**Who needs it**
- Our robot assembly line, and service teams in cleanroom plants, need the wrist end of our compact six-axis arm as one tested unit: a swivel housing that tilts (axis 5) and carries a rolling tool flange (axis 6).
- 400 a year.

**Targets**
- Payload 10 kg, centred up to 120 mm ahead of the flange and 80 mm off the roll axis.
- Tilt ±120° at 311°/s; roll ±350° at 492°/s.
- Emergency stop: 465 N across the roll axis, 185 mm ahead of the flange; 377 N along it; 123 N m about tilt, 65 N m about roll.
- Solid end stops for tilt, safe when jogging the payload at 250 mm/s.
- At most 3.8 kg.
- No grease may escape; surfaces are wiped with alcohol.
- Either axis's gear can be replaced without resetting the other. Both axes can be re-zeroed on site.

**What it mates with** (mm from the wrist centre, where the axes cross)
- Forearm's open side: flat joint face, 31.5 beside the roll axis, ending 231 behind. Threads, behind/height: M6 at 226/±37 and 73.5/±40.5; M4 at 144.5/±45 and 226/0. Pins of 3 at 56.3/±26.3. Motor ends stand 20 out of this face and need covering.
- Forearm's cheek, other side: a 30 × 42 × 7 bearing, 19 to 26 from the roll axis.
- Two toothed belts beyond that cheek, 3 pitch, 6 wide, for 32 teeth, guided at the motors. Roll: centred at 35.5, up to 9,000 rpm. Tilt: at 45.5, up to 6,000 rpm.
- Tool flange to ISO 9409-1-31.5, its face 80 ahead of the tilt axis.
- Room, with the flange straight ahead: 55 above and below, 80 on the open side, 60 on the belt side.

**Maker**
- A robot builder's machine shop: turning, milling, grinding, assembly. Suppliers offer sheet metal, forging, moulding, all usual castings, printing, gears, bearings, heat treatment and coatings.

**Design reasoning**

## What the loads come to

All positions are from the wrist centre.

- **Tilt, emergency stop:** 465 N × (80 + 185) mm = 123 N m. This sizes the axis 5 gear.
- **Tilt, holding:** the payload's centre is √(200² + 80²) = 215 mm from axis 5, so 98 N × 0.215 m = 21 N m.
- **Roll:** 98 N × 0.08 m = 7.8 N m holding, 65 N m in an emergency stop.
- **Speed:** the belts allow 6,000 and 9,000 rpm. A ratio of 120 would need 492 × 120 / 6 = 9,840 rpm on axis 6. I take 100, the next stock ratio down, to keep motor torque low.

## Two reducers in a narrow fork

The forearm brings both drives in on one side, on one line. The inputs must therefore nest: a hollow shaft for roll, and a solid one for tilt inside it.

| Choice | Taken | Alternative | Why it loses |
|---|---|---|---|
| Place of the tilt gear | in a hub on the forearm's open side | belt side | only 6.5 mm lies between the cheek bearing (26) and the roll belt (32.5); gear and bearing are 26.5 mm long |
| Roll reduction | after the bevel pair | before it | the teeth, at 9.84 mm mean radius, would carry 65 N m / 9.84 mm = 6.6 kN instead of 66 N |
| Reducer type | strain wave | two-stage planetary | two 10 mm gear faces, two 4 mm carriers and an 11.5 mm bearing make 39.5 mm; the neck offers 33 |
| Castings | sand cast | milled from solid | the support alone needs a 3.0 kg block (274 × 99 × 41 mm), most of it chips |

Die casting would also make both shapes, but 400 a year does not justify its tools.

## Axis 5: the gear in the hub

A high-torque hat-type set, size 17, is rated 31 N m continuously and 143 N m for a moment. Size 14 stops at 70 N m. Size 20 is about 90 mm across, and the hub round it would run into the output rings, which start 44 mm from axis 5.

The hat is held and the circular spline turns the housing, which gives 101 to 1 and 311 × 101 / 6 = 5,235 rpm. A crossed roller bearing carries the housing. With 465 N along axis 5 and 377 N along the roll axis, 37 mm to its side, it sees 377 N + 2 × (123 + 14) N m / 60.4 mm + 0.44 × 465 N = 5.1 kN, against 16.3 kN static. A 30 mm journal also runs in the forearm's bearing.

Screw friction, at 0.15 and 3.5 kN per M3 of class 12.9:

- Ten screws on 54 mm hold the spline: 10 × 3.5 kN × 0.15 × 27 mm = 142 N m, backed by two dowels.
- Twelve on 72 mm clamp support, reaction hub, hat, bearing and joint ring: 227 N m.

Both sets' heads press on the castings with 3.5 kN / 14.7 mm² = 238 MPa, past sand-cast A356-T6's yield of about 165 MPa: wider seats with hardened washers must be added.

The joint ring also carries the stop lug. It meets polyurethane buffers in the housing at ±121°.

## Axis 6: bevels first, reduction last

The hollow cross shaft has a 7.5 mm bore round the 7 mm tilt shaft. A hardened spiral mitre pair turns the drive into the neck. We buy it lapped as a pair, and set its mesh with one shim under the input collar and one behind the pinion. Neither lies under a press fit.

A size 14 high-torque cup set follows, rated 10 N m continuously and 70 N m for a moment. The output rings are 62 mm across and clear the joint face's plane by 0.5 mm, so a larger set would leave them almost no wall.

Six M3 screws on 17 mm fix the cup to the flange. At a friction of 0.15 they hold 6 × 3.5 kN × 0.15 × 8.5 mm = 27 N m. To reach 65 N m the joint needs a friction of 0.36, so a diamond-coated shim lies in it.

The flange's roller bearing is 201 mm from the load: 465 N + 2 × 94 N m / 46 mm + 0.44 × 377 N = 4.7 kN, against 7.5 kN static.

## One tray as cheek and motor cover

The side support bolts to the joint face, holds the gear's hub and covers the motor ends. A separate cover would add a second joint. A356-T6 keeps it at an estimated 0.8 kg. Iron, 2.7 times as dense, would add about 1.4 kg and break the mass limit.

## Pieces, materials and processes

| Pieces | Material | Process and what it asks |
|---|---|---|
| Side support, swivel housing | aluminium A356 | sand cast on cores; draft, and machining stock on the support's milled faces; painted |
| Gear housing ring, end ring, tool flange, hub cap, zeroing insert | stainless 303 | turned; wiped surfaces need no coating |
| Joint ring, reaction hub, input plate, pinion sleeve, clamp ring, clamp disc, pulley nut | steel C45 | turned; registers ground where they centre a gear |
| Input collar, tilt shaft, cross shaft, pinion shaft | 42CrMo4 | turned, journals ground |
| Seal sleeve | 100Cr6 | turned, hardened, ground |
| Pulleys, spacers | 11SMnPb30 | turned; pulley grooves milled and nickel plated |
| Gear shim, bearing retainer | stainless 301 | laser cut |
| Stop buffers | TPU | injection moulded |

Bought: gear sets, bevels, bearings, seals, O-rings, the other shims, keys, dowels, washers, shaft nuts and screws.

## Keeping grease in

Each output has a lip seal: 60 mm on axis 5, 40 mm on the flange. The roll input's seal runs at π × 15 mm × 8,200 / 60 = 6.4 m/s, so it is fluoro rubber on a hardened sleeve. O-rings close most static joints. The neck's face and the axis 5 bearing's faces have no room for one and take liquid sealant.

No cable or hose passes through either axis; they all end in the forearm.

## Assembly and exchange

1. Fit the zeroing insert, buffers, inner seal and dowels to the housing.
2. Add the tilt gear's spline, joint ring and roller bearing, screwed from the belt side.
3. Push in the cross shaft with its collar, then the pinion cartridge, and check the mesh.
4. Put the roll gear's wave generator on the pinion shaft. Build the rest of the gear on the bench and screw it to the neck.
5. Pass the tilt shaft through. Fit hat, reaction hub, side support and shaft nut, then close the hub.

For service, the roll gear comes off with eight neck screws, and its wave generator with one nut. For the tilt gear, the wrist leaves the forearm, the input plate comes off and a key reaches the ten spline screws through holes in the collar. Collar and shim stay in, so the bevel mesh keeps its setting. A notched insert and engraved lines give the zero positions.

When the wrist is first zeroed on its forearm, a paint pen draws a line across the roll belt and each of its two pulleys, with tilt and roll both at zero. After a change of the roll gear, motor or belt, the old lines come off and new ones are drawn in the same way. For a tilt gear exchange, tilt and roll both go to zero before the belt comes off, and the roll motor's brake stays closed. The belt then goes back on with the flange straight ahead, its engraved lines together and the painted lines meeting.

## Check against the brief

| Target | Verdict |
|---|---|
| 10 kg payload | met by the gears for holding: 21 of 31 N m, 7.8 of 10 N m; the forearm's motors must hold 0.21 and 0.08 N m at the pulleys, plus losses when lifting; the arm's accelerations must still be checked against 70 and 36 N m |
| Speeds | met at peak: 5,235 of 6,000 and 8,200 of 8,500 rpm |
| Travel | met: tilt stops at ±121°; roll is limited by the controller only |
| Emergency stop | to be tested: gears have 16% and 8% in hand, the flange bearing a factor of 1.6, short of the 2 usual under shock, so it needs a higher rating; the castings and friction shim need a proof load |
| End stops when jogging | to be tested: buffer ½ × 660 N × 3.5 mm = 1.2 J, payload ½ × 10 kg × (0.25 m/s)² = 0.3 J. But the payload's weight can add 21 N m / 33.5 mm = 627 N and the motor pushes on, so the buffer can bottom: lug and track end must be worked out for the motor's peak torque |
| Mass 3.8 kg | met on estimate, 3.4 kg; to be weighed |
| Room | met with the flange straight ahead: 49.3 mm up and down, 71 mm on the open side, 54.5 mm on the belt side |
| Forearm, belts, flange | sizes met: joint face 31.5, journal 19 to 26, pulleys 35.5 and 45.5, flange 80 mm; the flange's ISO 9409-1 fits aren't in the model yet |
| Grease and wiping | to be tested |
| Separate gear exchange, zeroing | zeroing has its marks, but the buyer must name the accuracy and confirm a forearm probe for the notch; exchange met for the bevel mesh, to be tested for roll's zero: a tilt gear exchange takes the roll belt off, and one tooth out would turn the flange by 360° / 32 / 100 = 0.11°, too little to see at its engraved lines. The painted lines bring the belt back on the same teeth, and a whole pulley turn out would show as π × 40 mm / 100 = 1.3 mm at the flange's rim; a trial exchange must prove it |
| 400 a year | the processes suit it; shop hours, cost and each unit's final test are still to be worked out |

Weak spots that stay open:

- The gear margins are small, and no larger stock size fits: the supplier must confirm the ratings for these made-to-order sets.
- The roll gear runs close to its 8,500 rpm limit; the buyer's duty cycle must keep both gears' average under 3,500 rpm.
- The buffers will not absorb a full-speed crash: at 5.43 rad/s and 0.215 m the payload alone brings about 6.8 J. The controller must slow it before the stops, or they must grow.
- The joint ring shows 5.7 mm of blackened steel and the flange's roller bearing 11.5 mm, which stand wet wiping less well than stainless: both need a rustproof plating.

design.py (build123d, millimetres) builds the pieces and their assembly, and ends with product, the parts list, where each made piece names the folder of its shop programs. Its other words: bodies: what moves as one, the first standing still; joins: how the copies of a body hold; joints: a tree, each at 0 in the pose drawn; holds_by: the pair that keeps a setting, or hand, or load; stops: copies that meet at the end of a range; couples: gears, screws, belts and cables; order: each copy with the way it comes from, and how far; show: about six seconds of the product at work; stands: false if it is held, hung or bolted down; mounted: what a wall, door or bench holds; part_of: the larger machine; yearly: how many are made in a year; spec: the ratings, loads, sizes and flows of such a product; lead: screwed in along its way; tools: tool points with their payload; unit: two parts of one bought reducer or screw; tolerances: datums, sizes and fits that matter, by piece. Part 1 of 2:

FILE: design.py
"""Wrist end of a compact six-axis robot: side support, swivel housing (axis 5) and tool flange (axis 6).

Pieces are built about the wrist centre, with z along the axis that they turn on.
Axis 5 pieces: +z toward the side support, +x toward the flange. Axis 6 pieces: +z toward the flange.
"""
import functools
import math

from build123d import *


# ---- Pose and ratings
TILT = 5
A5_TRAVEL, A6_TRAVEL = 120, 350  # the controller's limits, each way
A5_STOP = A5_TRAVEL + 1  # where the buffers are met
RATIO = 100  # both strain wave gears: 311 and 492 degrees a second take 5,240 and 8,200 rpm at the pulleys
PULLEY_TURN = 55

# ---- Fits and fasteners
EDGE = 0.3  # lead-in on turned edges
LEAD_IN = 0.5  # on the larger bores
SLIP = 0.03  # off a spigot or a sliding seat
PRESS = 0.02
FLOAT = 0.1  # end play of a ring that must not be pinched
SHAFT_FIT = 0.01  # m5, on a seat that a bearing is pressed onto
BORE_FIT = 0.01  # M6, off a bore that a bearing is pressed into
REGISTER = 0.01  # off a ground register that centres a gear
IN_LINE = 0.02  # position of the gears' seats and dowels, so that each cam runs true and the bevels' axes meet
PITCH = {2.5: 0.45, 3: 0.5, 4: 0.7, 5: 0.8}  # ISO 261 coarse
CLEAR = {2.5: 2.9, 3: 3.4, 4: 4.5, 6: 6.6}  # ISO 273 medium
SINK_D = 6.72  # head of ISO 10642 M3
DRILL_POINT = 0.3  # height of a 118 degree point, in diameters
TAP_DEPTH, LONG_TAP, DEEP_TAP = 6, 6.3, 7.3
# Screws of class 12.9 are tightened to 1.8 N m (M3, 3.5 kN) and 1.1 N m (M2.5, 2.5 kN), shaft nuts to 2.5 N m, the pulley nut to 5 N m
REAM = 0.2  # what a reamer takes
DOWEL_D = 3
DOWEL_TIGHT, DOWEL_FREE = DOWEL_D - PRESS, DOWEL_D + SLIP  # reamed for ISO 8734 pins
SPLINE_DOWEL_HOLE = 3.1  # its register alone centres a circular spline, and the dowels back up its screws
KEY_B, KEY_L, KEY_SHAFT, KEY_HUB = 2, 6, 1.2, 1  # DIN 6885 A
CORD, GROOVE_W, GROOVE_DEPTH = 1, 1.5, 0.8  # O-rings in a face
HAT_ORING, SPLINE_ORING, COLLAR_ORING, CAP_ORING, OUTPUT_ORING, PILOT_ORING = 62, 45, 27, 21, 48, 8  # bores
COLLAR_CORD, COLLAR_GROOVE_W = 1.5, 2  # this one also spans the gear shim
# The neck's face and the faces of the axis 5 roller bearing have no room for an O-ring: they take liquid flange sealant, left undrawn
GEAR_SHIM, PINION_SHIM = 0.4, 0.5  # picked within 0.1 each way to set the bevels' mesh; no press fit lies over either
WAVE_SHIM, FRICTION_SHIM = 0.5, 0.1
BEARINGS = {  # bore, outside, width, inner ring's land: ISO 15
    "626": (6, 19, 6, 10.2), "6800": (10, 19, 5, 12.9), "6901": (12, 24, 6, 15.8), "3800": (10, 19, 7, 13.4)}
SEAT_19, SEAT_24 = BEARINGS["6800"][1], BEARINGS["6901"][1]
JOURNAL_6, JOURNAL_10, JOURNAL_12 = (BEARINGS[name][0] for name in ("626", "6800", "6901"))
SLIM_W = BEARINGS["6800"][2]
BALL_D, RACEWAY = 2, 0.25
SHOULDER_10, SHOULDER_6 = 12.8, 9.5  # against the inner rings
NUT_THREAD, NUT_H, NUT_LENGTH, RELIEF_D, RELIEF_W = 5, 4.7, 7.3, 3.8, 1.3  # threaded shaft ends
WASHER_T = 1  # ISO 7089 M5
TWELVE = [15 + 30 * k for k in range(12)]  # angles of the gears' screws

# ---- Axis 5 gear: hat-type strain wave set, size 17, in a crossed roller bearing
SPLINE5_D, SPLINE5_PCD, TEETH5_D = 60, 54, 43.2
SPLINE5_Z, RACE5_Z, OUTER5_Z, HAT_Z, HAT_END = 18.5, 25, 32, 42.5, 45
UNIT5_D, UNIT5_PCD, RACE5_BORE, ROLLERS5_Z, ROLLER5 = 78, 72, 46, 37, 2.5
HAT_RIM, WAVE5_HUB_D, WAVE5_Z, WAVE5_RACE, WAVE5_END = 19.3, 18.8, 20, 25.7, 31.1
SPLINE5_PILOT_D, SPLINE5_PILOT_END = 48, RACE5_Z + 2.5  # centres the circular spline in the bearing
SPLINE5_SCREWS = TWELVE[1:-1]  # none beside the pinion; they hold 142 N m by friction
SPLINE5_DOWELS, SPLINE5_DOWEL_L, SPLINE5_DOWEL_DEPTH = [60, 240], 12, 6
TAPER, TAPER_L = 0.1, 10  # DIN 1448 cone that the nut draws the wave generator onto, gauged to 0.1 along the axis
CLOCK_PIN, CLOCK_PIN_L, CLOCK_PIN_DEPTH, CLOCK_HOLE_D = [150], 24, 5, 3.3  # lines up stop lug, bearing, hat, reaction hub and support
STACK_SCREWS = [120, 240]  # keep the gear shut while the support is off; tightened inside a centring ring

# ---- Side support
REAR, JOINT_FACE, HUB_FACE, WEB = -231, 31.5, 30.5, 40
STOCK = 2.5  # on the castings' machined faces
DRAFT, INNER_DRAFT = 2, 1.5
PARTING = HUB_FACE - STOCK
SUPPORT_ROWS = [  # x, half height, z of the back, fullness of the section
    (REAR - STOCK, 47, 58.5, 0.78), (-200, 48.6, 66.5, 0.78), (-160, 49.3, 70, 0.75), (-120, 49.1, 71, 0.75),
    (-80, 47.6, 70, 0.8), (-40, 45.4, 68, 0.82), (0, 43, 66, 0.8)]
AXIS_HEIGHT = max(half for _, half, _, _ in SUPPORT_ROWS)
FAR = 80  # beyond the support's back and sides
WALL, FLOOR = 4, 7
SHOULDER, HOLLOW = 0.86, 0.74  # how square the corners of the section are, outside and inside
FLOOR_FILLET, CAST_FILLET, WEB_EDGE, BOSS_FILLET = 3, 2.5, 2, 1.5
NOSE = [(-67, 52), (-40, 8.4)]  # outside of the slanted front wall
NOSE_INSIDE = [(-81, 52), (-51, 11)]
NOSE_BOSS_X, NOSE_BOSS_W = -56, 19
MOTOR_RELIEF_X, MOTOR_RELIEF_R, MOTOR_RELIEF_Z = -53.3, 35, 52
HUB_D = 83
RIM_CHAMFER = 0.6  # along the rear and both sides of the joint face
PAD_X, PAD_L, PAD_W, PAD_H = -140.5, 123, 33, 1.5
REAR_BOLTS = [(-226, 37), (-226, -37)]
FRONT_BOLTS = [(-73.5, 40.5), (-73.5, -40.5)]
SIDE_SCREWS = [(-144.5, 45), (-144.5, -45)]
REAR_SCREW = [(-226, 0)]
REAR_CORNERS = [(-228, 40), (-228, -40)]  # centres of the rear bolts' bosses
BOSSES = [  # places, bearing of the wall, radius at the joint face, z of the shoulder, its height, radius behind it
    (REAR_CORNERS, 135, 9.2, 35, 3, 12), (FRONT_BOLTS, 90, 5.7, 41, 0.5, 11.5), (SIDE_SCREWS, 90, 5.5, 32.5, 3, 8.5), (REAR_SCREW, 180, 5.5, 43, 3, 7.5)]
LEDGES, LEDGE_D, LEDGE_Z = [(-75, 27.5), (-75, -27.5)], 16, 44  # milled into the front bosses
REAR_FLAT_X, REAR_FLAT_Z = -221.2, 42  # milled on the rear screw's boss
HEAD_SEATS = [  # places, screw, counterbore, z of its floor
    (REAR_BOLTS, 6, 12, 42), (FRONT_BOLTS, 6, 11, 49.5), (SIDE_SCREWS, 4, 10, 36), (REAR_SCREW, 4, 8, 50)]
DOWELS, DOWEL_DEPTH = [(-56.3, 26.3), (-56.3, -26.3)], 7  # H7, depth
PORTS, PORT_DEPTH = [(-47.3, 7.7), (-47.3, -7.7)], 16
NOSE_THREAD, NOSE_THREAD_DEPTH = [(-46.5, 0)], 8  # M4, depth
HUB_FLOOR, HUB_HEAD_D, HUB_HEAD_Z = 47, 6, 51
HUB_POCKET_D, HUB_POCKET_DEPTH = 5.5, 4.5  # over the stack screws' heads and the clocking pin
OPEN_SEATS = [*TWELVE[:4], *TWELVE[-4:]]  # the hub screws whose seats run out through the dome

# ---- Reaction hub: closes the axis 5 gear and carries the far end of its input shaft
REACTION_D, REACTION_END, ROOM = 61, 54, 0.5
HUB_BEARING_Z, HUB_SHOULDER_D = 46.5, 15.5
HUB_BEARING_END = HUB_BEARING_Z + BEARINGS["626"][2]
CAP_D, CAP_Z, CAP_FLOOR, CAP_END, CAP_PCD, CAP_SCREWS = 37, 60.5, 63, 65.5, 28.5, [0, 120, 240]
CAP_JACKS = [90, 270]  # M3 threads to push the cap off by
GREASE_PORT, GREASE_THREAD, GREASE_ACCESS_D = (-25.3, 0), 5, 11

# ---- Joint ring and the stop of axis 5
RING_D, RING_Z, RING_END, RING_BORE = 80, 24.4, 30.1, 61.5
SEAL5 = (SPLINE5_D, 66, 4)
STOP_R, LUG_W, LUG_ANGLE, LUG_Z = 33.5, 3.8, 12, 13  # the angle is between the centres of its round ends
BUFFER_W, BUFFER_H, BUFFER_Z, BUFFER_STROKE = 3.7, 7.2, 16.5, 3.5  # 60 Shore D: 660 N and 1.2 J, then the lug meets the track's end
BUFFER_TAIL, KNOB_R, KNOB_D, KNOB_POCKET = 21, 35.8, 4.3, 4  # the knob at this angle anchors the buffer
TRACK_Z, TRACK_W = LUG_Z - ROOM, 4.6  # its ends are solid metal below the spline's seat
LUG_REACH = 180 - A5_STOP - LUG_ANGLE / 2
BUFFER_NOSE, TRACK_ANGLE = (LUG_REACH - math.degrees(arc / STOP_R) for arc in (TRACK_W / 2, BUFFER_STROKE))

# ---- Swivel housing
HOUSING_FACE, MOUTH, NECK_FACE = 24, -20.3, 44
BARREL = [(38, HOUSING_FACE), (36.2, 2), (31.2, MOUTH)]  # radius, z: one arc
OUTPUT_D = 62
NECK_FILLET = 3
MOUTH_RELIEF_R, RING_RELIEF_R = 31.6, 40.4
HUB_FLAT_Z, BELT_FLAT_Z, BELT_FLAT_R = 30, -30.3, 37
COLLAR_D, COLLAR_SEAT = 60, -13.4
CHAMBER_D, CHAMBER_END = 25, 12.8
FAR_BEARING_Z, SPRING_H = 11.5, 1
SPRING_SEAT = FAR_BEARING_Z + SLIM_W + SPRING_H
INNER_SEAL, SEAL_BOSS_D = (7, 14, 2), 20  # keeps the axis 5 gear's grease out of the hollow cross shaft
SEAL_BOSS_END = SPRING_SEAT + INNER_SEAL[2]
UNDERCUT_D, UNDERCUT_W = SPLINE5_D + 0.3, 1.2  # at the foot of the spline's seat, for the boring head to run out
WELL_D, WELL_Z = 5.8, 0.5  # counterbores of the gear's screws
NECK_RECESS_D, HEAD_POCKET_D, HEAD_POCKET_X = 39, 6.2, 38
MARK_ANGLE, MARK_D, MARK_R, MARK_DEPTH = 26, 8, 33.3, 1.5  # zero mark of axis 6
INSERT_D, INSERT_L, INSERT_Y, INSERT_Z = 5, 6, 30.5, 7  # faces the forearm's zeroing probe when the flange points down
NOTCH_DEPTH = 1
BEVEL_PORT = (0, 31, -5)  # seat of the bevels' grease screw, on the underside

# ---- Input side
PLATE_FACE, PLATE_BACK, PLATE_BORE, PLATE_PCD, PLATE_SCREWS = -18, -15.8, 41, 50, [30, 120, 240, 330]
COLLAR_END, COLLAR_STEP_D = -26, 33
COLLAR_JOURNAL, COLLAR_STEP = 30, COLLAR_END + 7  # h6, for a 6806 bearing (30 x 42 x 7) in the forearm
COLLAR_FACE, GEAR_SHIM_BORE, PLATE_D = COLLAR_SEAT - GEAR_SHIM, 31, COLLAR_D - 0.5
NEAR_BEARING_Z = -21
NEAR_BEARING_END = NEAR_BEARING_Z + BEARINGS["6901"][2]
INPUT_SEAL = (15, 24, 4)
PULLEY_TEETH, PULLEY_D, PULLEY_W = 32, 29.8, 9  # 3M, 3 mm pitch
TOOTH_GAP, TOOTH_DEPTH, TOOTH_TIP = 2.1, 1.3, 0.4  # a hobbed 3M groove is 0.2 narrower
PULLEY5_Z, PULLEY6_Z = -50, -40
PULLEY6_HUB_D, PULLEY6_RECESS_D, PULLEY6_RECESS_END = 20, 17, -32.4
PULLEY6_NOSE_D, PULLEY6_NOSE_Z = 16, COLLAR_END - 1  # runs clear of the seal
PILOT_Z = PULLEY6_Z - EDGE  # the bearing between the two inputs is pressed into the inner pulley
PILOT_GROOVE_D, PILOT_GROOVE_W, PILOT_GROOVE_Z = 8.4, 1.3, -38.5  # its inner ring floats, and an O-ring stops it creeping
PULLEY_HOLE_D, PULLEY_HOLE_PCD, PULLEY_HOLES = 4.5, 19, [60 * k for k in range(6)]
PULLEY_DISC_D, PULLEY_DISC_Z = 12.5, -52
PULLEY_SCREW_PCD, PULLEY_SCREWS, PULLEY_THREAD = 6.6, [0, 120, 240], 4.5  # thread depth
SHAFT5_HEAD_D, SHAFT5_Z, SHAFT5_D = 12, -47.5, INNER_SEAL[0]
CROSS_END, CROSS_BORE, CROSS_D = -34.9, 7.5, 14
FINE_PITCH, FINE_RELIEF_D, FINE_RELIEF_W, FINE_THREAD_END = 0.5, 11.3, 0.9, -32.6  # M12 x 0.5 on the cross shaft
PULLEY_NUT_D, NUT_SLOT_W, NUT_SLOT_DEPTH = 16.5, 2, 0.8  # clamps pulley, seal sleeve, bearing and bevel gear
PULLEY_KEY_Z, BEVEL_KEY_Z, PINION_KEY_Z, WAVE5_KEY_Z, WAVE6_KEY_Z = -29.2, -11.7, 13.2, WAVE5_Z + TAPER_L / 2, 43.5
TAPER_MEAN_D = SHAFT5_D - TAPER * TAPER_L / 2

# ---- Spiral mitre gears, apex at the wrist centre: a hardened pair, lapped together
MODULE, BEVEL_TEETH, BEVEL_FACE, PRESSURE_ANGLE, SPIRAL_ANGLE, BACKLASH = 0.9, 25, 4, 20, 35, 0.08
BEVEL_HUB_D, BEVEL_WEB, BEVEL_BACK, GEAR_END, PINION_END = 16, 9.6, 12.8, -NEAR_BEARING_END, 16.5
BEVEL_R, PITCH_CONE = MODULE * BEVEL_TEETH / 2, math.radians(45)
CONE = BEVEL_R / math.sin(PITCH_CONE)
MEAN_CONE = CONE - BEVEL_FACE / 2
TIP_CONE, ROOT_CONE = (PITCH_CONE + math.atan(height * MODULE / CONE) for height in (0.85, -1.04))
TWIST = math.tan(math.radians(SPIRAL_ANGLE)) / math.sin(PITCH_CONE)
BEVEL_LEAD = 2 * math.pi * MEAN_CONE / (TWIST * math.cos(PITCH_CONE))  # the pinion turns as it slides into mesh

# ---- Pinion cartridge: the double-row bearing is fixed at the flange, and the 6800 floats in the nose
SLEEVE_D, SLEEVE_BORE, SLEEVE_Z, SLEEVE_SEAT, SLEEVE_END = 24, 16.5, PINION_END, 35.5, 38
SLEEVE_FLANGE_D, SLEEVE_PCD, SLEEVE_SCREWS, RETAINER_T = 37, 30, [45, 135, 225, 315], 1
PINION_HEAD_D, PINION_HEAD_Z = 13, 8.1
NOSE_BEARING_Z, PINION_BEARING_Z = PINION_END + PINION_SHIM, SLEEVE_END - BEARINGS["3800"][2]
PINION_SPACER_Z = NOSE_BEARING_Z + SLIM_W

# ---- Axis 6 gear: cup-type strain wave set, size 14
SPLINE6_D, SPLINE6_PCD, TEETH6_D, SPLINE6_SCREWS = 50, 44, 35.6, [a for a in range(0, 360, 30) if a % 90]  # they hold 92 N m by friction
NECK_DOWELS, NECK_DOWEL_L, RING_DOWEL_DEPTH, NECK_DOWEL_DEPTH = [90, 270], 16, 4, 5.5  # from the gear ring through the spline into the neck
WAVE6_Z, SPLINE6_Z, CUP_RIM, SPLINE6_END, CUP_BOSS_Z, CUP_END = SLEEVE_END + WAVE_SHIM, 41.5, 42.5, 48.5, 64, 67
CUP_BOSS_D, CUP_BORE, CUP_PCD, CUP_SCREWS = 23, 11, 17, [60 * k for k in range(6)]
WAVE6_HUB_D, CLAMP_Z = 14.6, 62
SPLINE6_FLOOR, CUP_SEAT = SPLINE6_Z - FLOAT, CUP_END + FRICTION_SHIM

# ---- Output
BAND_Z, BAND_SEAM, BAND_END, END_FACE, FLANGE_FACE = 58, 66, 69.5, 78, 80
OUTPUT_PCD, OUTPUT_HEAD_D, OUTPUT_HEAD_Z = 55, 4.8, 73
UNIT_SCREWS = [15, 165, 195, 345]  # hold the gear together
NECK_SCREWS = [a for a in TWELVE if a not in UNIT_SCREWS]
SPIGOT_D, SPIGOT_H, CUP_ROOM_D = 50, 1.5, 38
ROLLERS6_R, ROLLERS6_Z, ROLLER6 = 22.8, (BAND_Z + BAND_END) / 2, 1.9
SEAL6, SEAL6_END = (40, 47, 4), 76.5
FLANGE_D, FLANGE_RECESS, FLANGE_RECESS_Z, FLANGE_PCD, FLANGE_PIN_D = 40, 20, 76, 31.5, 5  # ISO 9409-1-31.5
FLANGE_PIN, FLANGE_THREADS = [270], [(315 + 45 * k) % 360 for k in range(7)]
FLANGE_PIN_DEPTH, FLANGE_THREAD_DEPTH = 6, 6.5  # blind, so that no grease comes through
FLANGE_BACK, FLANGE_BOSS_D, RACE6_WEB, FLANGE_SCREWS = 71, 24, 68, [22.5 + 45 * k for k in range(8)]
FLANGE_PORT_Z = 72  # seat of the axis 6 gear's grease screw
TICK_D, TICK_DEPTH = 1, 0.25  # zero lines on the flange's rim and the end ring's face, in line with the neck's mark


# ---- Shared features
def polar(r, angle):
    return r * math.cos(math.radians(angle)), r * math.sin(math.radians(angle))


def circle_of(pcd, angles):
    return [polar(pcd / 2, a) for a in angles]


def facing_up(points, z):
    return [Pos(x, y, z) for x, y in points]


def facing_down(points, z):
    return [Pos(x, y, z) * Rot(180, 0, 0) for x, y in points]


def stepped(z, *steps, bore=False, edge=EDGE):
    """A turned contour as (radius, z), from z through steps of (diameter, end). Exposed corners are chamfered."""
    way, points = -1 if bore else 1, []
    radii = [None, *(d / 2 for d, _ in steps), None]
    for k, (d, end) in enumerate(steps):
        r = d / 2
        first, last = (0 if not r else edge if other is None else min(edge, max(way * (r - other), 0) / 2) for other in (radii[k], radii[k + 2]))
        points += [(r - way * first, z), (r, z + first)] if first else [(r, z)]
        points += [(r, end - last), (r - way * last, end)] if last else [(r, end)]
        z = end
    return points


def bored(z, *steps, edge=EDGE):
    return stepped(z, *steps, bore=True, edge=edge)


def half_section(outside, bore=None):
    """The sketch that a round piece is revolved from."""
    bore = bore or [(0, outside[0][1]), (0, outside[-1][1])]
    with BuildSketch(Plane.XZ) as sketch:
        with BuildLine():
            Polyline(*dict.fromkeys([*outside, *bore[::-1]]), close=True)
        make_face()
    return sketch.sketch


def round_body(outside, bore=None):
    with BuildPart() as body:
        revolve(half_section(outside, bore), Axis.Z)
    return body.part


def tube(bore, d, z, end):
    return round_body([(d / 2, z), (d / 2, end)], [(bore / 2, z), (bore / 2, end)])


def core_depth(d, depth):
    """How deep a tapped hole is drilled."""
    return depth + 2 * PITCH[d]


def blind_hole(d, depth, point=DRILL_POINT):
    return round_body([(0, -depth - point * d), (d / 2, -depth), (d / 2, 0)])


def tapped_hole(d, depth=TAP_DEPTH, point=DRILL_POINT):
    core, deep = d - PITCH[d], core_depth(d, depth)
    return round_body([(0, -deep - point * core), (core / 2, -deep), (core / 2, -depth), (d / 2, -depth), (d / 2, 0)])


def pilot_drill(d):
    """The drill that goes before a reamer."""
    return round(d - REAM, 1)


def reamed_hole(d, depth, point=DRILL_POINT):
    return tube(0, d, -depth, 0) + blind_hole(pilot_drill(d), depth + 1, point)


def oring_groove(bore, face, cord=CORD, width=GROOVE_W):
    return tube(bore + cord - width, bore + cord + width, face - GROOVE_DEPTH, face + GROOVE_DEPTH)


def key_place(d, z):
    """The floor of a keyseat on the +x side of a shaft."""
    return Plane((d / 2 - KEY_SHAFT, 0, z), x_dir=(0, 0, 1), z_dir=(1, 0, 0)).location


def keyseat(d, z):
    with BuildSketch(Plane(key_place(d, z))) as sketch:
        SlotOverall(KEY_L, KEY_B)
    return sketch.sketch


def keyway(d):
    with BuildSketch() as sketch:
        Rectangle(d / 2 + KEY_HUB, KEY_B, align=(Align.MIN, Align.CENTER))
    return sketch.sketch


def stack_holes(screw):
    """Through each ring of the axis 5 stack: the hub screws, the stack screws and the clocking pin."""
    return [Pos(x, y) * tube(0, d, 0, FAR) for d, angles in ((screw, TWELVE), (CLEAR[2.5], STACK_SCREWS), (CLOCK_HOLE_D, CLOCK_PIN))
            for x, y in circle_of(UNIT5_PCD, angles)]


# Holes for the plate's screws, and for a key to reach the axis 5 gear's screws while axis 6 stays built
COLLAR_HOLES = circle_of(PLATE_PCD, PLATE_SCREWS) + circle_of(SPLINE5_PCD, SPLINE5_SCREWS)
FLANGE_TICK = polar((FLANGE_D + TICK_D) / 2 - TICK_DEPTH, MARK_ANGLE)

# ---- Turned contours: (outside, bore)
SHAFT5_SHOULDER, PINION_SHOULDER = HUB_BEARING_END - ROOM, SPLINE6_END - EDGE  # short of the faces that the nuts clamp

JOINT_RING = (stepped(RING_Z, (RING_D, RING_END), (UNIT5_D - SLIP, OUTER5_Z)),
              [(RING_BORE / 2, RING_Z), *bored(RING_Z, (RING_BORE, OUTER5_Z - SEAL5[2]), (SEAL5[1], OUTER5_Z))[2:]])
HUB_CAP = (stepped(HUB_BEARING_END + FLOAT, (SEAT_19 - SLIP, CAP_Z), (CAP_D, CAP_END)),
           bored(HUB_BEARING_END + FLOAT, (HUB_SHOULDER_D, CAP_FLOOR), (0, CAP_END)))
REACTION_HUB = (stepped(HAT_END, (UNIT5_D - REGISTER, HUB_FLOOR), (REACTION_D, REACTION_END), (CAP_D, CAP_Z)),
                bored(HAT_END, (HUB_SHOULDER_D, HUB_BEARING_Z), (SEAT_19, CAP_Z)))
INPUT_COLLAR = (stepped(COLLAR_END, (COLLAR_JOURNAL, COLLAR_STEP), (COLLAR_STEP_D, PLATE_BACK), (COLLAR_D - REGISTER, COLLAR_FACE)),
                bored(COLLAR_END, (INPUT_SEAL[1], COLLAR_END + INPUT_SEAL[2]), (SEAT_24 - 3, NEAR_BEARING_Z), (SEAT_24 - BORE_FIT, COLLAR_FACE)))
INPUT_PLATE = (stepped(PLATE_FACE, (PLATE_D, PLATE_BACK)), bored(PLATE_FACE, (PLATE_BORE, PLATE_BACK)))
PULLEY5 = (stepped(PULLEY5_Z, (PULLEY_D, PULLEY5_Z + PULLEY_W)), bored(PULLEY5_Z, (0, SHAFT5_Z), (SHAFT5_HEAD_D, PULLEY5_Z + PULLEY_W)))
PULLEY6 = (stepped(PULLEY6_Z, (PULLEY_D, PULLEY6_Z + PULLEY_W), (PULLEY6_HUB_D, PULLEY6_NOSE_Z), (PULLEY6_NOSE_D, COLLAR_END)),
           bored(PULLEY6_Z, (SEAT_19 - BORE_FIT, PILOT_Z + SLIM_W), (PULLEY6_RECESS_D, PULLEY6_RECESS_END), (JOURNAL_12, COLLAR_END)))
PULLEY_DISC = (stepped(PULLEY_DISC_Z, (PULLEY_DISC_D, PULLEY5_Z)), None)
SHAFT5 = (stepped(SHAFT5_Z, (SHAFT5_HEAD_D - SLIP, PULLEY5_Z + PULLEY_W), (JOURNAL_10 - REGISTER, PILOT_Z + SLIM_W - EDGE), (SHAFT5_D, WAVE5_Z), edge=0.2)[:-2]
          + [(SHAFT5_D / 2, WAVE5_Z), (JOURNAL_6 / 2, WAVE5_Z + TAPER_L)]
          + stepped(WAVE5_END, (JOURNAL_6, SHAFT5_SHOULDER), (NUT_THREAD, SHAFT5_SHOULDER + NUT_LENGTH), edge=0.2)[2:], None)
CROSS_SHAFT = (stepped(CROSS_END, (JOURNAL_12, -BEVEL_WEB), (CROSS_D, -BEVEL_WEB + 3), (SHOULDER_10, FAR_BEARING_Z),
                       (JOURNAL_10 + SHAFT_FIT, FAR_BEARING_Z + SLIM_W)), bored(CROSS_END, (CROSS_BORE, FAR_BEARING_Z + SLIM_W), edge=0))
PULLEY_NUT = ([(PULLEY_NUT_D / 2, CROSS_END), *stepped(CROSS_END, (PULLEY_NUT_D, PULLEY6_RECESS_END))[2:]],
              bored(CROSS_END, (JOURNAL_12, PULLEY6_RECESS_END), edge=0))
SEAL_SLEEVE = (stepped(COLLAR_END, (INPUT_SEAL[0], NEAR_BEARING_Z)), bored(COLLAR_END, (JOURNAL_12 - BORE_FIT, NEAR_BEARING_Z)))
PINION_SHAFT = (stepped(PINION_HEAD_Z, (PINION_HEAD_D, BEVEL_WEB), (JOURNAL_10, SLEEVE_END - EDGE), (JOURNAL_6, PINION_SHOULDER),
                        (NUT_THREAD, PINION_SHOULDER + NUT_LENGTH), edge=0.2), None)
PINION_SLEEVE = (stepped(SLEEVE_Z, (SLEEVE_D - REGISTER, SLEEVE_SEAT), (SLEEVE_FLANGE_D, SLEEVE_END)),
                 bored(SLEEVE_Z, (SEAT_19, PINION_SPACER_Z + 2 * ROOM), (SLEEVE_BORE, PINION_BEARING_Z), (SEAT_19 - BORE_FIT, SLEEVE_END)))
PINION_SPACER = (stepped(PINION_SPACER_Z, (SHOULDER_10, PINION_BEARING_Z), edge=0.2), bored(PINION_SPACER_Z, (JOURNAL_10 + 0.1, PINION_BEARING_Z)))
WAVE_SPACER = (stepped(WAVE5_END, (SHOULDER_6, HUB_BEARING_Z)), bored(WAVE5_END, (JOURNAL_6 + 0.1, HUB_BEARING_Z), edge=0))
GEAR_RING = (stepped(NECK_FACE, (OUTPUT_D, BAND_Z), (SPIGOT_D - SLIP, BAND_Z + SPIGOT_H)),
             bored(NECK_FACE, (SPLINE6_D, SPLINE6_END), (CUP_ROOM_D, BAND_Z - 0.5), (SEAL6[1], BAND_Z + SPIGOT_H)))
END_RING = (stepped(BAND_END - SPIGOT_H, (SPIGOT_D - SLIP, BAND_END), (OUTPUT_D, END_FACE)),
            bored(BAND_END - SPIGOT_H, (SEAL6[1], SEAL6_END), (FLANGE_D + 1, END_FACE)))
TOOL_FLANGE = (stepped(CUP_BOSS_Z + EDGE, (CUP_BORE - SLIP, CUP_SEAT), (FLANGE_BOSS_D - SLIP, FLANGE_BACK), (FLANGE_D, FLANGE_FACE)),
               bored(CUP_BOSS_Z + EDGE, (0, FLANGE_RECESS_Z), (FLANGE_RECESS, FLANGE_FACE)))
CLAMP_RING = (stepped(CLAMP_Z, (CUP_BOSS_D, CUP_BOSS_Z)), bored(CLAMP_Z, (CUP_BORE, CUP_BOSS_Z), edge=0))
ZEROING_INSERT = (stepped(0, (INSERT_D + PRESS, INSERT_L)), None)

# The bores of the two castings, as (diameter, end) from their first face
HUB_BORE = bored(HUB_FACE, (UNIT5_D, HUB_FLOOR), (REACTION_D + 2 * ROOM, REACTION_END + ROOM), (CAP_D + ROOM, FAR), edge=0)
BARREL_BORE = bored(MOUTH, (COLLAR_D, COLLAR_SEAT), (CHAMBER_D, CHAMBER_END), (SEAT_19, SPRING_SEAT), (INNER_SEAL[1], SEAL_BOSS_END),
                    (SPLINE5_D, HOUSING_FACE), edge=0)
NECK_BORE = bored(0, (SLEEVE_D, SLEEVE_SEAT), (NECK_RECESS_D, SPLINE6_FLOOR), (SPLINE6_D, NECK_FACE), edge=0)
ON_NECK, ON_UNDERSIDE = Rot(0, 90, 0), Rot(-90, 0, 0)  # in the housing


def lead_in(d, size=LEAD_IN):
    """The chamfer at the mouth of a bore."""
    return round_body([(d / 2 - size, -2 * size), (d / 2 + size, 0)])


# ---- Side support
SLOPE = math.tan(math.radians(DRAFT))


def arch(half, back, fullness, start, corner=SHOULDER):
    """Control points of half a section: up the drafted wall and over the crowned back."""
    rise = fullness * (back - start)
    return [(half, start), (half - rise * SLOPE, start + rise), (corner * half, back), (0, back)]


def arch_section(x, points, sides=(1, -1)):
    with BuildSketch(Plane.YZ.offset(x)) as sketch:
        with BuildLine():
            for side in sides:
                Bezier(*[(side * y, z) for y, z in points])
            half, start = points[0]
            Polyline(points[0], *([(-half, start)] if len(sides) == 2 else [(0, start), points[-1]]))
        make_face()
    return sketch.sketch


def tray_body(wall=0, floor=0, start=PARTING, corner=SHOULDER):
    with BuildPart() as body:
        loft([arch_section(x, arch(half - wall, back - floor, fullness, start, corner)) for x, half, back, fullness in SUPPORT_ROWS])
    return body.part


def tray_plan(rear, nose, z):
    """The tray seen from the joint face, with its blunt nose."""
    with BuildSketch(Plane.XY.offset(z)) as sketch:
        side = [(rear, nose[0][1]), *nose]
        Polygon(*[(x, -y) for x, y in side], *side[::-1], align=None)
    return sketch.sketch


def web_recess():
    """The room between the tray's nose and the hub."""
    with BuildPart() as room:
        with Locations((0, 0, WEB)):
            Box(2 * FAR, 2 * NOSE[0][1] - 2, WEB - PARTING + 1, align=(Align.CENTER, Align.CENTER, Align.MAX))
        extrude(tray_plan(REAR, NOSE, PARTING - 1), WEB, taper=-DRAFT, mode=Mode.SUBTRACT)
        fillet([e for e in room.edges().group_by(Axis.Z)[-1] if e.center().X < -30 and abs(e.center().Y) < 45], CAST_FILLET)
        with BuildSketch(Plane.XZ) as boss:
            root = HUB_D / 2 + (WEB - HUB_FACE) * SLOPE
            Polygon((0, 0), (root - WEB * SLOPE, 0), (root, WEB), (FAR, WEB), (FAR, FAR), (0, FAR), align=None)
            fillet(boss.vertices().sort_by_distance((root, WEB))[0], CAST_FILLET)
        revolve(axis=Axis.Z, mode=Mode.SUBTRACT)
    return room.part


def screw_boss(r, z, high, foot):
    """Slim at the joint face, and wider behind it, round the screw's head."""
    with BuildPart() as boss:
        with BuildSketch(Plane.XZ) as section:
            Polygon((0, 0), (r - JOINT_FACE * SLOPE, 0), (r + (z - JOINT_FACE) * SLOPE, z), (foot, z + high), (foot + (FAR - z) * SLOPE, FAR), (0, FAR), align=None)
            fillet(section.vertices().filter_by_position(Axis.Y, z - 0.1, z + high + 0.1), BOSS_FILLET + 0.5)
        revolve(axis=Axis.Z)
    return boss.part


def tray_room():
    """The hollow of the tray, round its bosses and the pad on its floor."""
    top = PARTING - 1
    with BuildPart() as pad:
        with BuildSketch(Plane.XY.offset(WEB + 15)):
            with Locations((PAD_X, 0)):
                RectangleRounded(PAD_L - 3, PAD_W - 3, 1.5)
        extrude(amount=15, taper=-15)
        add(tray_body(WALL, FLOOR + PAD_H, top, HOLLOW), mode=Mode.SUBTRACT)
    with BuildPart() as nose:
        with BuildSketch(Plane.XY.offset(top - 1)):
            with Locations((NOSE_BOSS_X, 0)):
                RectangleRounded(NOSE_BOSS_W, NOSE_BOSS_W, 2, align=(Align.MIN, Align.CENTER))
        extrude(amount=HUB_FLOOR, taper=-INNER_DRAFT)
    bosses = [nose.part, *(Pos(x, y) * Rot(0, 0, math.copysign(seam, y)) * screw_boss(*sizes) for places, seam, *sizes in BOSSES for x, y in places)]
    with BuildPart() as room:
        extrude(tray_plan(REAR + WALL - 0.5, NOSE_INSIDE, top), WEB, taper=INNER_DRAFT)
        add(tray_body(WALL, FLOOR, top, HOLLOW), mode=Mode.INTERSECT)
        fillet(room.edges().filter_by_position(Axis.Z, PARTING, FAR), FLOOR_FILLET)
        add(bosses, mode=Mode.SUBTRACT)
        fillet(room.edges(Select.NEW).filter_by_position(Axis.Z, PARTING, FAR), BOSS_FILLET)
        add(pad.part, mode=Mode.SUBTRACT)
    return room.part


@functools.cache
def support_casting():
    """The side support as cast, with stock on the joint face, the hub and the rear face."""
    with BuildPart() as casting:
        add(tray_body())
        revolve(arch_section(0, arch(*SUPPORT_ROWS[-1][1:], PARTING), sides=(1,)), -Axis.Z, 180)
        add(web_recess(), mode=Mode.SUBTRACT)
        fillet(casting.edges(Select.NEW).filter_by_position(Axis.Z, HUB_FACE, FAR), WEB_EDGE)
        add(tray_room(), mode=Mode.SUBTRACT)
        with BuildSketch(Plane.XZ) as pocket:
            wide, step, narrow, floor = (size - STOCK for size in (UNIT5_D / 2, HUB_FLOOR, REACTION_D / 2, REACTION_END))
            Polygon((0, PARTING), (wide, PARTING), (wide - 1, step), (narrow, step), (narrow - 0.5, floor), (0, floor), align=None)
            fillet([v for v in pocket.vertices() if v.X > 0 and v.Y > PARTING], CAST_FILLET)
        revolve(axis=Axis.Z, mode=Mode.SUBTRACT)
        split(bisect_by=Plane((REAR - STOCK + 0.1, 0, PARTING), z_dir=(1, 0, -SLOPE)))
    return casting.part


def rim_line(side):
    """The joint face's outer edge along one side of the tray."""
    return Edge.make_spline([(x, side * (half - (JOINT_FACE - PARTING) * SLOPE), JOINT_FACE) for x, half, _, _ in SUPPORT_ROWS[:-1]])


def rim_chamfer(line):
    with BuildPart() as cut:
        with BuildSketch(Plane(line @ 0, x_dir=(0, 0, 1), z_dir=line % 0)):
            RegularPolygon(RIM_CHAMFER, 4)
        sweep(path=line)
    return cut.part


def make_side_support():
    with BuildPart() as support:
        add(support_casting())
        # rear face, hub face and joint face
        split(bisect_by=Plane.YZ.offset(REAR))
        split(bisect_by=Plane.XY.offset(HUB_FACE))
        add(tube(HUB_D - 0.4, -3 * REAR, 0, JOINT_FACE), mode=Mode.SUBTRACT)
        for line in (rim_line(1), rim_line(-1), Edge.make_line((REAR, -FAR, JOINT_FACE), (REAR, FAR, JOINT_FACE))):
            add(rim_chamfer(line), mode=Mode.SUBTRACT)
        # room for the forearm's motors
        with BuildSketch(Plane.XY.offset(MOTOR_RELIEF_Z)):
            with Locations((MOTOR_RELIEF_X - MOTOR_RELIEF_R, 0)):
                Circle(MOTOR_RELIEF_R)
                Rectangle(3 * MOTOR_RELIEF_R, 2 * NOSE_BOSS_W, mode=Mode.INTERSECT)
        extrude(amount=-MOTOR_RELIEF_Z, mode=Mode.SUBTRACT)
        with Locations(*LEDGES):
            add(tube(0, LEDGE_D, 0, LEDGE_Z), mode=Mode.SUBTRACT)
        with Locations((REAR_FLAT_X, 0, REAR_FLAT_Z)):
            Box(LEDGE_D, LEDGE_D, REAR_FLAT_Z, align=(Align.MIN, Align.CENTER, Align.MAX), mode=Mode.SUBTRACT)
        # screws to the forearm, their heads sunk from the back
        for places, screw, head, z in HEAD_SEATS:
            with Locations(*places):
                Hole(CLEAR[screw] / 2)
                add(tube(0, head, z, FAR), mode=Mode.SUBTRACT)
        places, _, head, z = HEAD_SEATS[0]
        with BuildSketch(Plane.XY.offset(z)):
            with Locations(*[(x - head / 2, y + math.copysign(head / 2, y)) for x, y in places]):
                RectangleRounded(2 * head + 0.4, 2 * head + 0.4, head / 2 + 0.2)
        extrude(amount=FAR, mode=Mode.SUBTRACT)
        with Locations(*facing_down(DOWELS, JOINT_FACE)):
            add(reamed_hole(DOWEL_D, DOWEL_DEPTH), mode=Mode.SUBTRACT)
        with Locations(*facing_down(PORTS, JOINT_FACE)):
            add(blind_hole(CLEAR[6], PORT_DEPTH), mode=Mode.SUBTRACT)
        with Locations(*facing_down(REAR_BOLTS + FRONT_BOLTS + PORTS, JOINT_FACE)):
            add(lead_in(CLEAR[6], EDGE), mode=Mode.SUBTRACT)
        with Locations(*facing_down(NOSE_THREAD, JOINT_FACE)):
            add(tapped_hole(4, NOSE_THREAD_DEPTH), mode=Mode.SUBTRACT)
        # hub: seat of the gear and its reaction hub
        revolve(half_section(HUB_BORE), Axis.Z, mode=Mode.SUBTRACT)
        with Locations(*facing_down([(0, 0)], HUB_FACE)):
            add(lead_in(UNIT5_D), mode=Mode.SUBTRACT)
        with Locations(*circle_of(UNIT5_PCD, TWELVE)):
            Hole(CLEAR[3] / 2)
        with Locations(*facing_down(circle_of(UNIT5_PCD, STACK_SCREWS), HUB_FLOOR)):
            add(blind_hole(HUB_POCKET_D, HUB_POCKET_DEPTH, point=0), mode=Mode.SUBTRACT)
        with Locations(*facing_down(circle_of(UNIT5_PCD, CLOCK_PIN), HUB_FLOOR)):
            add(blind_hole(CLOCK_HOLE_D, HUB_POCKET_DEPTH), mode=Mode.SUBTRACT)
        with BuildSketch(Plane.XY.offset(HUB_HEAD_Z)):
            for angle in TWELVE:
                place = polar(UNIT5_PCD / 2, angle)
                if angle in OPEN_SEATS:
                    SlotCenterPoint(polar(HUB_D / 2, angle), place, HUB_HEAD_D)
                else:
                    with Locations(place):
                        Circle(HUB_HEAD_D / 2)
        extrude(amount=FAR, mode=Mode.SUBTRACT)
        with Locations(GREASE_PORT):
            Hole(GREASE_ACCESS_D / 2)
    return support.part


# ---- Swivel housing
@functools.cache
def housing_body():
    """Barrel and neck, blended, before their ends are trimmed."""
    arc = Edge.make_three_point_arc(*BARREL)
    flank = [(arc.arc_center.X + math.sqrt(arc.radius ** 2 - (z - arc.arc_center.Y) ** 2), z) for z in (-WEB, 0, WEB)]
    with BuildPart() as body:
        with BuildSketch(Plane.XZ.rotated((0, 0, 180))):
            with BuildLine():
                ThreePointArc(*flank)
                Polyline(flank[-1], (0, WEB), (0, -WEB), flank[0])
            make_face()
        revolve(axis=Axis.Z)
        with Locations(ON_NECK):
            add(tube(0, OUTPUT_D, 0, NECK_FACE + 2 * STOCK))
        fillet(body.edges().filter_by(GeomType.BSPLINE), NECK_FILLET)
    return body.part


def stop_arc(angle, z):
    """A curved slot round the back of axis 5, ending so many degrees to each side of the neck."""
    with BuildSketch(Plane.XY.offset(z)) as sketch:
        SlotArc(Edge.make_three_point_arc(polar(STOP_R, angle), (-STOP_R, 0), polar(STOP_R, -angle)), TRACK_W)
    return sketch.sketch


def make_swivel_housing():
    with BuildPart() as housing:
        add(housing_body())
        # the three faces, and the reliefs that let the neck swing past both cheeks of the fork
        add([tube(0, 2 * MOUTH_RELIEF_R, -FAR, MOUTH), tube(0, 2 * RING_RELIEF_R, HOUSING_FACE, FAR)], mode=Mode.SUBTRACT)
        split(bisect_by=Plane.YZ.offset(NECK_FACE), keep=Keep.BOTTOM)
        split(bisect_by=Plane.XY.offset(HUB_FLAT_Z), keep=Keep.BOTTOM)
        add(tube(0, 2 * BELT_FLAT_R, -FAR, BELT_FLAT_Z), mode=Mode.SUBTRACT)
        # along axis 5
        revolve(half_section(BARREL_BORE), Axis.Z, mode=Mode.SUBTRACT)
        add(tube(SEAL_BOSS_D, UNDERCUT_D, SPLINE5_Z, SPLINE5_Z + UNDERCUT_W), mode=Mode.SUBTRACT)
        for d, z in ((COLLAR_D - 0.4, MOUTH), (SEAT_19, CHAMBER_END)):
            with Locations(*facing_down([(0, 0)], z)):
                add(lead_in(d), mode=Mode.SUBTRACT)
        for d, z in ((SPLINE5_D, HOUSING_FACE), (INNER_SEAL[1], SEAL_BOSS_END)):
            with Locations((0, 0, z + LEAD_IN - EDGE)):
                add(lead_in(d), mode=Mode.SUBTRACT)
        add(oring_groove(SPLINE_ORING, SPLINE5_Z), mode=Mode.SUBTRACT)
        with Locations(*circle_of(SPLINE5_PCD, SPLINE5_SCREWS)):
            Hole(CLEAR[3] / 2)
            add(tube(0, WELL_D, MOUTH, WELL_Z), mode=Mode.SUBTRACT)
        with Locations(*facing_up(circle_of(SPLINE5_PCD, SPLINE5_DOWELS), SPLINE5_Z)):
            add(reamed_hole(DOWEL_TIGHT, SPLINE5_DOWEL_DEPTH), mode=Mode.SUBTRACT)
        with Locations(*facing_down(circle_of(PLATE_PCD, PLATE_SCREWS), COLLAR_SEAT)):
            add(tapped_hole(3, LONG_TAP), mode=Mode.SUBTRACT)
        # stop track and buffer pockets
        extrude(stop_arc(TRACK_ANGLE, TRACK_Z), HOUSING_FACE - TRACK_Z, dir=(0, 0, 1), mode=Mode.SUBTRACT)
        extrude(stop_arc(BUFFER_TAIL, BUFFER_Z), HOUSING_FACE - BUFFER_Z, dir=(0, 0, 1), mode=Mode.SUBTRACT)
        with Locations(*circle_of(2 * KNOB_R, (BUFFER_TAIL, -BUFFER_TAIL))):
            add(tube(0, KNOB_POCKET, BUFFER_Z, HOUSING_FACE), mode=Mode.SUBTRACT)
        # underside: zeroing insert and grease port
        with Locations(Pos(0, INSERT_Y, INSERT_Z) * ON_UNDERSIDE):
            add([tube(0, INSERT_D, 0, 2 * INSERT_L), blind_hole(pilot_drill(INSERT_D), 1)], mode=Mode.SUBTRACT)
        with Locations(Pos(*BEVEL_PORT) * ON_UNDERSIDE):
            add([tube(0, GREASE_ACCESS_D, 0, FAR), tapped_hole(GREASE_THREAD, DEEP_TAP), blind_hole(GREASE_THREAD - PITCH[GREASE_THREAD], BEVEL_PORT[1])], mode=Mode.SUBTRACT)
        # along axis 6
        with Locations(ON_NECK):
            add(round_body(NECK_BORE), mode=Mode.SUBTRACT)
            for d, z in ((SLEEVE_D, SLEEVE_SEAT), (SPLINE6_D - 0.4, NECK_FACE)):
                with Locations((0, 0, z)):
                    add(lead_in(d), mode=Mode.SUBTRACT)
            with Locations(*circle_of(SPLINE6_PCD, SPLINE6_SCREWS)):
                add(tube(0, HEAD_POCKET_D, HEAD_POCKET_X, FAR), mode=Mode.SUBTRACT)
            with Locations(*facing_up(circle_of(SLEEVE_PCD, SLEEVE_SCREWS), SLEEVE_SEAT)):
                add(tapped_hole(3, DEEP_TAP), mode=Mode.SUBTRACT)
            with Locations(*facing_up(circle_of(OUTPUT_PCD, NECK_SCREWS), NECK_FACE)):
                add(tapped_hole(2.5, DEEP_TAP), mode=Mode.SUBTRACT)
            with Locations(*facing_up(circle_of(SPLINE6_PCD, NECK_DOWELS), SPLINE6_FLOOR)):
                add(reamed_hole(DOWEL_FREE, NECK_DOWEL_DEPTH), mode=Mode.SUBTRACT)
            with Locations(polar(MARK_R, MARK_ANGLE)):
                add(tube(0, MARK_D, NECK_FACE - MARK_DEPTH, FAR), mode=Mode.SUBTRACT)
    return housing.part


# ---- Turned pieces of axis 5
def stop_lug():
    with BuildPart() as lug:
        extrude(stop_arc(180 - LUG_ANGLE / 2, LUG_Z), RING_Z - LUG_Z, dir=(0, 0, 1))
        add(tube(2 * STOP_R - LUG_W, 2 * STOP_R + LUG_W, LUG_Z, RING_Z), mode=Mode.INTERSECT)
    return lug.part


def make_joint_ring():
    with BuildPart() as ring:
        revolve(half_section(*JOINT_RING), Axis.Z)
        add(stop_lug())
        with Locations(*circle_of(UNIT5_PCD, TWELVE)):
            Hole(3 / 2, FAR)
        with Locations(*circle_of(UNIT5_PCD, STACK_SCREWS)):
            Hole(2.5 / 2, FAR)
        with Locations(*facing_up(circle_of(UNIT5_PCD, CLOCK_PIN), OUTER5_Z)):
            add(reamed_hole(DOWEL_TIGHT, CLOCK_PIN_DEPTH), mode=Mode.SUBTRACT)
    return ring.part


def make_reaction_hub():
    with BuildPart() as hub:
        revolve(half_section(*REACTION_HUB), Axis.Z)
        add([oring_groove(HAT_ORING, HAT_END), oring_groove(CAP_ORING, CAP_Z)], mode=Mode.SUBTRACT)
        add(stack_holes(CLEAR[3]), mode=Mode.SUBTRACT)
        with Locations(*facing_up(circle_of(CAP_PCD, CAP_SCREWS), CAP_Z)):
            add(tapped_hole(3), mode=Mode.SUBTRACT)
        with Locations(GREASE_PORT):
            Hole(GREASE_THREAD / 2, FAR)
    return hub.part


def make_hub_cap():
    with BuildPart() as cap:
        revolve(half_section(*HUB_CAP), Axis.Z)
        with Locations(*facing_up(circle_of(CAP_PCD, CAP_SCREWS), CAP_END)):
            CounterSinkHole(CLEAR[3] / 2, SINK_D / 2, counter_sink_angle=90)
        with Locations(*circle_of(CAP_PCD, CAP_JACKS)):
            Hole(3 / 2, FAR)
    return cap.part


def make_input_collar():
    with BuildPart() as collar:
        revolve(half_section(*INPUT_COLLAR), Axis.Z)
        add(oring_groove(COLLAR_ORING, COLLAR_FACE, COLLAR_CORD, COLLAR_GROOVE_W), mode=Mode.SUBTRACT)
        with Locations(*COLLAR_HOLES):
            Hole(CLEAR[3] / 2, FAR)
    return collar.part


def flat_ring(bore, d, holes, thick):
    with BuildPart() as ring:
        with BuildSketch():
            Circle(d / 2)
            Circle(bore / 2, mode=Mode.SUBTRACT)
            with Locations(*holes):
                Circle(CLEAR[3] / 2, mode=Mode.SUBTRACT)
        extrude(amount=thick)
    return ring.part


def make_gear_shim():
    return flat_ring(GEAR_SHIM_BORE, PLATE_D, COLLAR_HOLES, GEAR_SHIM)


def make_input_plate():
    with BuildPart() as plate:
        revolve(half_section(*INPUT_PLATE), Axis.Z)
        with Locations(*facing_down(circle_of(PLATE_PCD, PLATE_SCREWS), PLATE_FACE)):
            CounterSinkHole(CLEAR[3] / 2, SINK_D / 2, counter_sink_angle=90)
    return plate.part


def pulley_grooves(z):
    with BuildSketch() as groove:
        SlotOverall(2 * TOOTH_DEPTH, TOOTH_GAP)
        with Locations((-TOOTH_TIP / 2, 0)):
            Trapezoid(TOOTH_GAP + 2 * TOOTH_TIP, TOOTH_TIP, 45, rotation=90, align=(Align.CENTER, Align.MAX))
    with BuildSketch(Plane.XY.offset(z)) as sketch:
        with PolarLocations(PULLEY_D / 2, PULLEY_TEETH):
            add(groove.sketch)
    return sketch.sketch


def make_axis5_pulley():
    with BuildPart() as pulley:
        revolve(half_section(*PULLEY5), Axis.Z)
        extrude(pulley_grooves(PULLEY5_Z), PULLEY_W, mode=Mode.SUBTRACT)
        with Locations(*facing_down(circle_of(PULLEY_HOLE_PCD, PULLEY_HOLES), PULLEY5_Z)):
            CounterSinkHole(PULLEY_HOLE_D / 2, PULLEY_HOLE_D / 2 + EDGE, counter_sink_angle=90)
        with Locations(*circle_of(PULLEY_SCREW_PCD, PULLEY_SCREWS)):
            Hole(CLEAR[2.5] / 2, FAR)
    return pulley.part


def make_axis6_pulley():
    with BuildPart() as pulley:
        revolve(half_section(*PULLEY6), Axis.Z)
        extrude(pulley_grooves(PULLEY6_Z), PULLEY_W, mode=Mode.SUBTRACT)
        extrude(keyway(JOURNAL_12), -FAR, mode=Mode.SUBTRACT)
    return pulley.part


def make_pulley_disc():
    with BuildPart() as disc:
        revolve(half_section(*PULLEY_DISC), Axis.Z)
        with Locations(*circle_of(PULLEY_SCREW_PCD, PULLEY_SCREWS)):
            Hole(CLEAR[2.5] / 2, FAR)
    return disc.part

def make_axis5_shaft():
    with BuildPart() as shaft:
        revolve(half_section(*SHAFT5), Axis.Z)
        add(tube(RELIEF_D, JOURNAL_10, SHAFT5_SHOULDER, SHAFT5_SHOULDER + RELIEF_W), mode=Mode.SUBTRACT)
        add(tube(PILOT_GROOVE_D, SHAFT5_HEAD_D, PILOT_GROOVE_Z, PILOT_GROOVE_Z + PILOT_GROOVE_W), mode=Mode.SUBTRACT)
        extrude(keyseat(TAPER_MEAN_D, WAVE5_KEY_Z), KEY_B, mode=Mode.SUBTRACT)
        with Locations(*facing_down(circle_of(PULLEY_SCREW_PCD, PULLEY_SCREWS), SHAFT5_Z)):
            add(tapped_hole(2.5, PULLEY_THREAD), mode=Mode.SUBTRACT)
    return shaft.part


def make_wave_spacer():
    with BuildPart() as spacer:
        revolve(half_section(*WAVE_SPACER), Axis.Z)
    return spacer.part


def make_stop_buffer():
    with BuildPart() as buffer:
        with BuildSketch() as plan:
            with BuildLine():
                CenterArc((0, 0), STOP_R, 0, BUFFER_TAIL - BUFFER_NOSE)
            trace(line_width=BUFFER_W)
            for r, d in ((STOP_R, TRACK_W), (KNOB_R, KNOB_D)):
                with Locations(polar(r, BUFFER_TAIL - BUFFER_NOSE)):
                    Circle(d / 2)
        extrude(plan.sketch, BUFFER_H / 2, taper=1)
        mirror(about=Plane.XY)
    return buffer.part


def make_zeroing_insert():
    with BuildPart() as insert:
        revolve(half_section(*ZEROING_INSERT), Axis.Z)
        with BuildSketch(Plane.XZ):
            with Locations((0, INSERT_L)):
                RegularPolygon(NOTCH_DEPTH, 4)
        extrude(amount=INSERT_D, both=True, mode=Mode.SUBTRACT)
    return insert.part


# ---- Drive of axis 6
def make_cross_shaft():
    with BuildPart() as shaft:
        revolve(half_section(*CROSS_SHAFT), Axis.Z)
        add(tube(FINE_RELIEF_D, CROSS_D, FINE_THREAD_END, FINE_THREAD_END + FINE_RELIEF_W), mode=Mode.SUBTRACT)
        for z in (PULLEY_KEY_Z, BEVEL_KEY_Z):
            extrude(keyseat(JOURNAL_12, z), 2 * KEY_B, mode=Mode.SUBTRACT)
    return shaft.part


def make_seal_sleeve():
    with BuildPart() as sleeve:
        revolve(half_section(*SEAL_SLEEVE), Axis.Z)
    return sleeve.part


def make_pulley_nut():
    with BuildPart() as nut:
        revolve(half_section(*PULLEY_NUT), Axis.Z)
        with BuildSketch(Plane.XY.offset(CROSS_END)):
            for angle in (0, 90):
                Rectangle(FAR, NUT_SLOT_W, rotation=angle)
        extrude(amount=NUT_SLOT_DEPTH, mode=Mode.SUBTRACT)
    return nut.part


def make_pinion_shaft():
    with BuildPart() as shaft:
        revolve(half_section(*PINION_SHAFT), Axis.Z)
        add(tube(RELIEF_D, JOURNAL_10, PINION_SHOULDER, PINION_SHOULDER + RELIEF_W), mode=Mode.SUBTRACT)
        for d, z in ((JOURNAL_10, PINION_KEY_Z), (JOURNAL_6, WAVE6_KEY_Z)):
            extrude(keyseat(d, z), KEY_B, mode=Mode.SUBTRACT)
    return shaft.part


def make_pinion_sleeve():
    with BuildPart() as sleeve:
        revolve(half_section(*PINION_SLEEVE), Axis.Z)
        with Locations(*circle_of(SLEEVE_PCD, SLEEVE_SCREWS)):
            Hole(CLEAR[3] / 2, FAR)
    return sleeve.part


def make_bearing_retainer():
    return flat_ring(SLEEVE_BORE, SLEEVE_FLANGE_D, circle_of(SLEEVE_PCD, SLEEVE_SCREWS), RETAINER_T)


def make_pinion_spacer():
    with BuildPart() as spacer:
        revolve(half_section(*PINION_SPACER), Axis.Z)
    return spacer.part


def make_gear_ring():
    with BuildPart() as ring:
        revolve(half_section(*GEAR_RING), Axis.Z)
        with Locations(*circle_of(OUTPUT_PCD, NECK_SCREWS)):
            Hole(CLEAR[2.5] / 2, FAR)
        with Locations(*facing_up(circle_of(OUTPUT_PCD, UNIT_SCREWS), BAND_Z)):
            add(tapped_hole(2.5), mode=Mode.SUBTRACT)
        with Locations(*facing_down(circle_of(SPLINE6_PCD, SPLINE6_SCREWS), SPLINE6_END)):
            add(tapped_hole(3), mode=Mode.SUBTRACT)
        with Locations(*facing_down(circle_of(SPLINE6_PCD, NECK_DOWELS), SPLINE6_END)):
            add(reamed_hole(DOWEL_TIGHT, RING_DOWEL_DEPTH), mode=Mode.SUBTRACT)
    return ring.part


def make_end_ring():
    with BuildPart() as ring:
        revolve(half_section(*END_RING), Axis.Z)
        with Locations(*facing_up(circle_of(OUTPUT_PCD, TWELVE), END_FACE)):
            CounterBoreHole(CLEAR[2.5] / 2, OUTPUT_HEAD_D / 2, END_FACE - OUTPUT_HEAD_Z)
        with BuildSketch(Plane.YZ.rotated((0, 0, MARK_ANGLE))):
            with Locations((0, END_FACE)):
                RegularPolygon(TICK_DEPTH, 4)
        extrude(amount=OUTPUT_D, mode=Mode.SUBTRACT)
    return ring.part


def make_tool_flange():
    with BuildPart() as flange:
        revolve(half_section(*TOOL_FLANGE), Axis.Z)
        with Locations(*facing_up(circle_of(FLANGE_PCD, FLANGE_THREADS), FLANGE_FACE)):
            add(tapped_hole(5, FLANGE_THREAD_DEPTH, point=0), mode=Mode.SUBTRACT)
        with Locations(*facing_up(circle_of(FLANGE_PCD, FLANGE_PIN), FLANGE_FACE)):
            add(reamed_hole(FLANGE_PIN_D, FLANGE_PIN_DEPTH, point=0), mode=Mode.SUBTRACT)
        with Locations(*facing_down(circle_of(FLANGE_PCD, FLANGE_SCREWS), FLANGE_BACK), *facing_down(circle_of(CUP_PCD, CUP_SCREWS), CUP_SEAT)):
            add(tapped_hole(3), mode=Mode.SUBTRACT)
        with Locations((0, 0, FLANGE_RECESS_Z)):
            CounterBoreHole(GREASE_THREAD / 2, GREASE_ACCESS_D / 2, FLANGE_RECESS_Z - FLANGE_PORT_Z)
        with Locations(FLANGE_TICK):
            add(tube(0, TICK_D, END_FACE, FLANGE_FACE), mode=Mode.SUBTRACT)
    return flange.part


def make_clamp_ring():
    with BuildPart() as ring:
        revolve(half_section(*CLAMP_RING), Axis.Z)
        with Locations(*circle_of(CUP_PCD, CUP_SCREWS)):
            Hole(CLEAR[3] / 2, FAR)
    return ring.part


# ---- Bought gears and bearings; the strain wave gears' fine teeth are smooth faces, their cams round, the crossed rollers a vee ridge
def roller_track(r, z, half):
    return [(r, z - half), (r + half, z), (r, z + half)]


def bevel_involute(cone):
    """How far a spherical involute has turned about the gear's axis where it crosses this cone."""
    transverse = math.atan(math.tan(math.radians(PRESSURE_ANGLE)) / math.cos(math.radians(SPIRAL_ANGLE)))
    base = math.asin(math.sin(PITCH_CONE) * math.cos(transverse))
    roll = math.acos(math.cos(cone) / math.cos(base))
    return roll / math.sin(base) - math.atan(math.tan(roll) / math.sin(base))
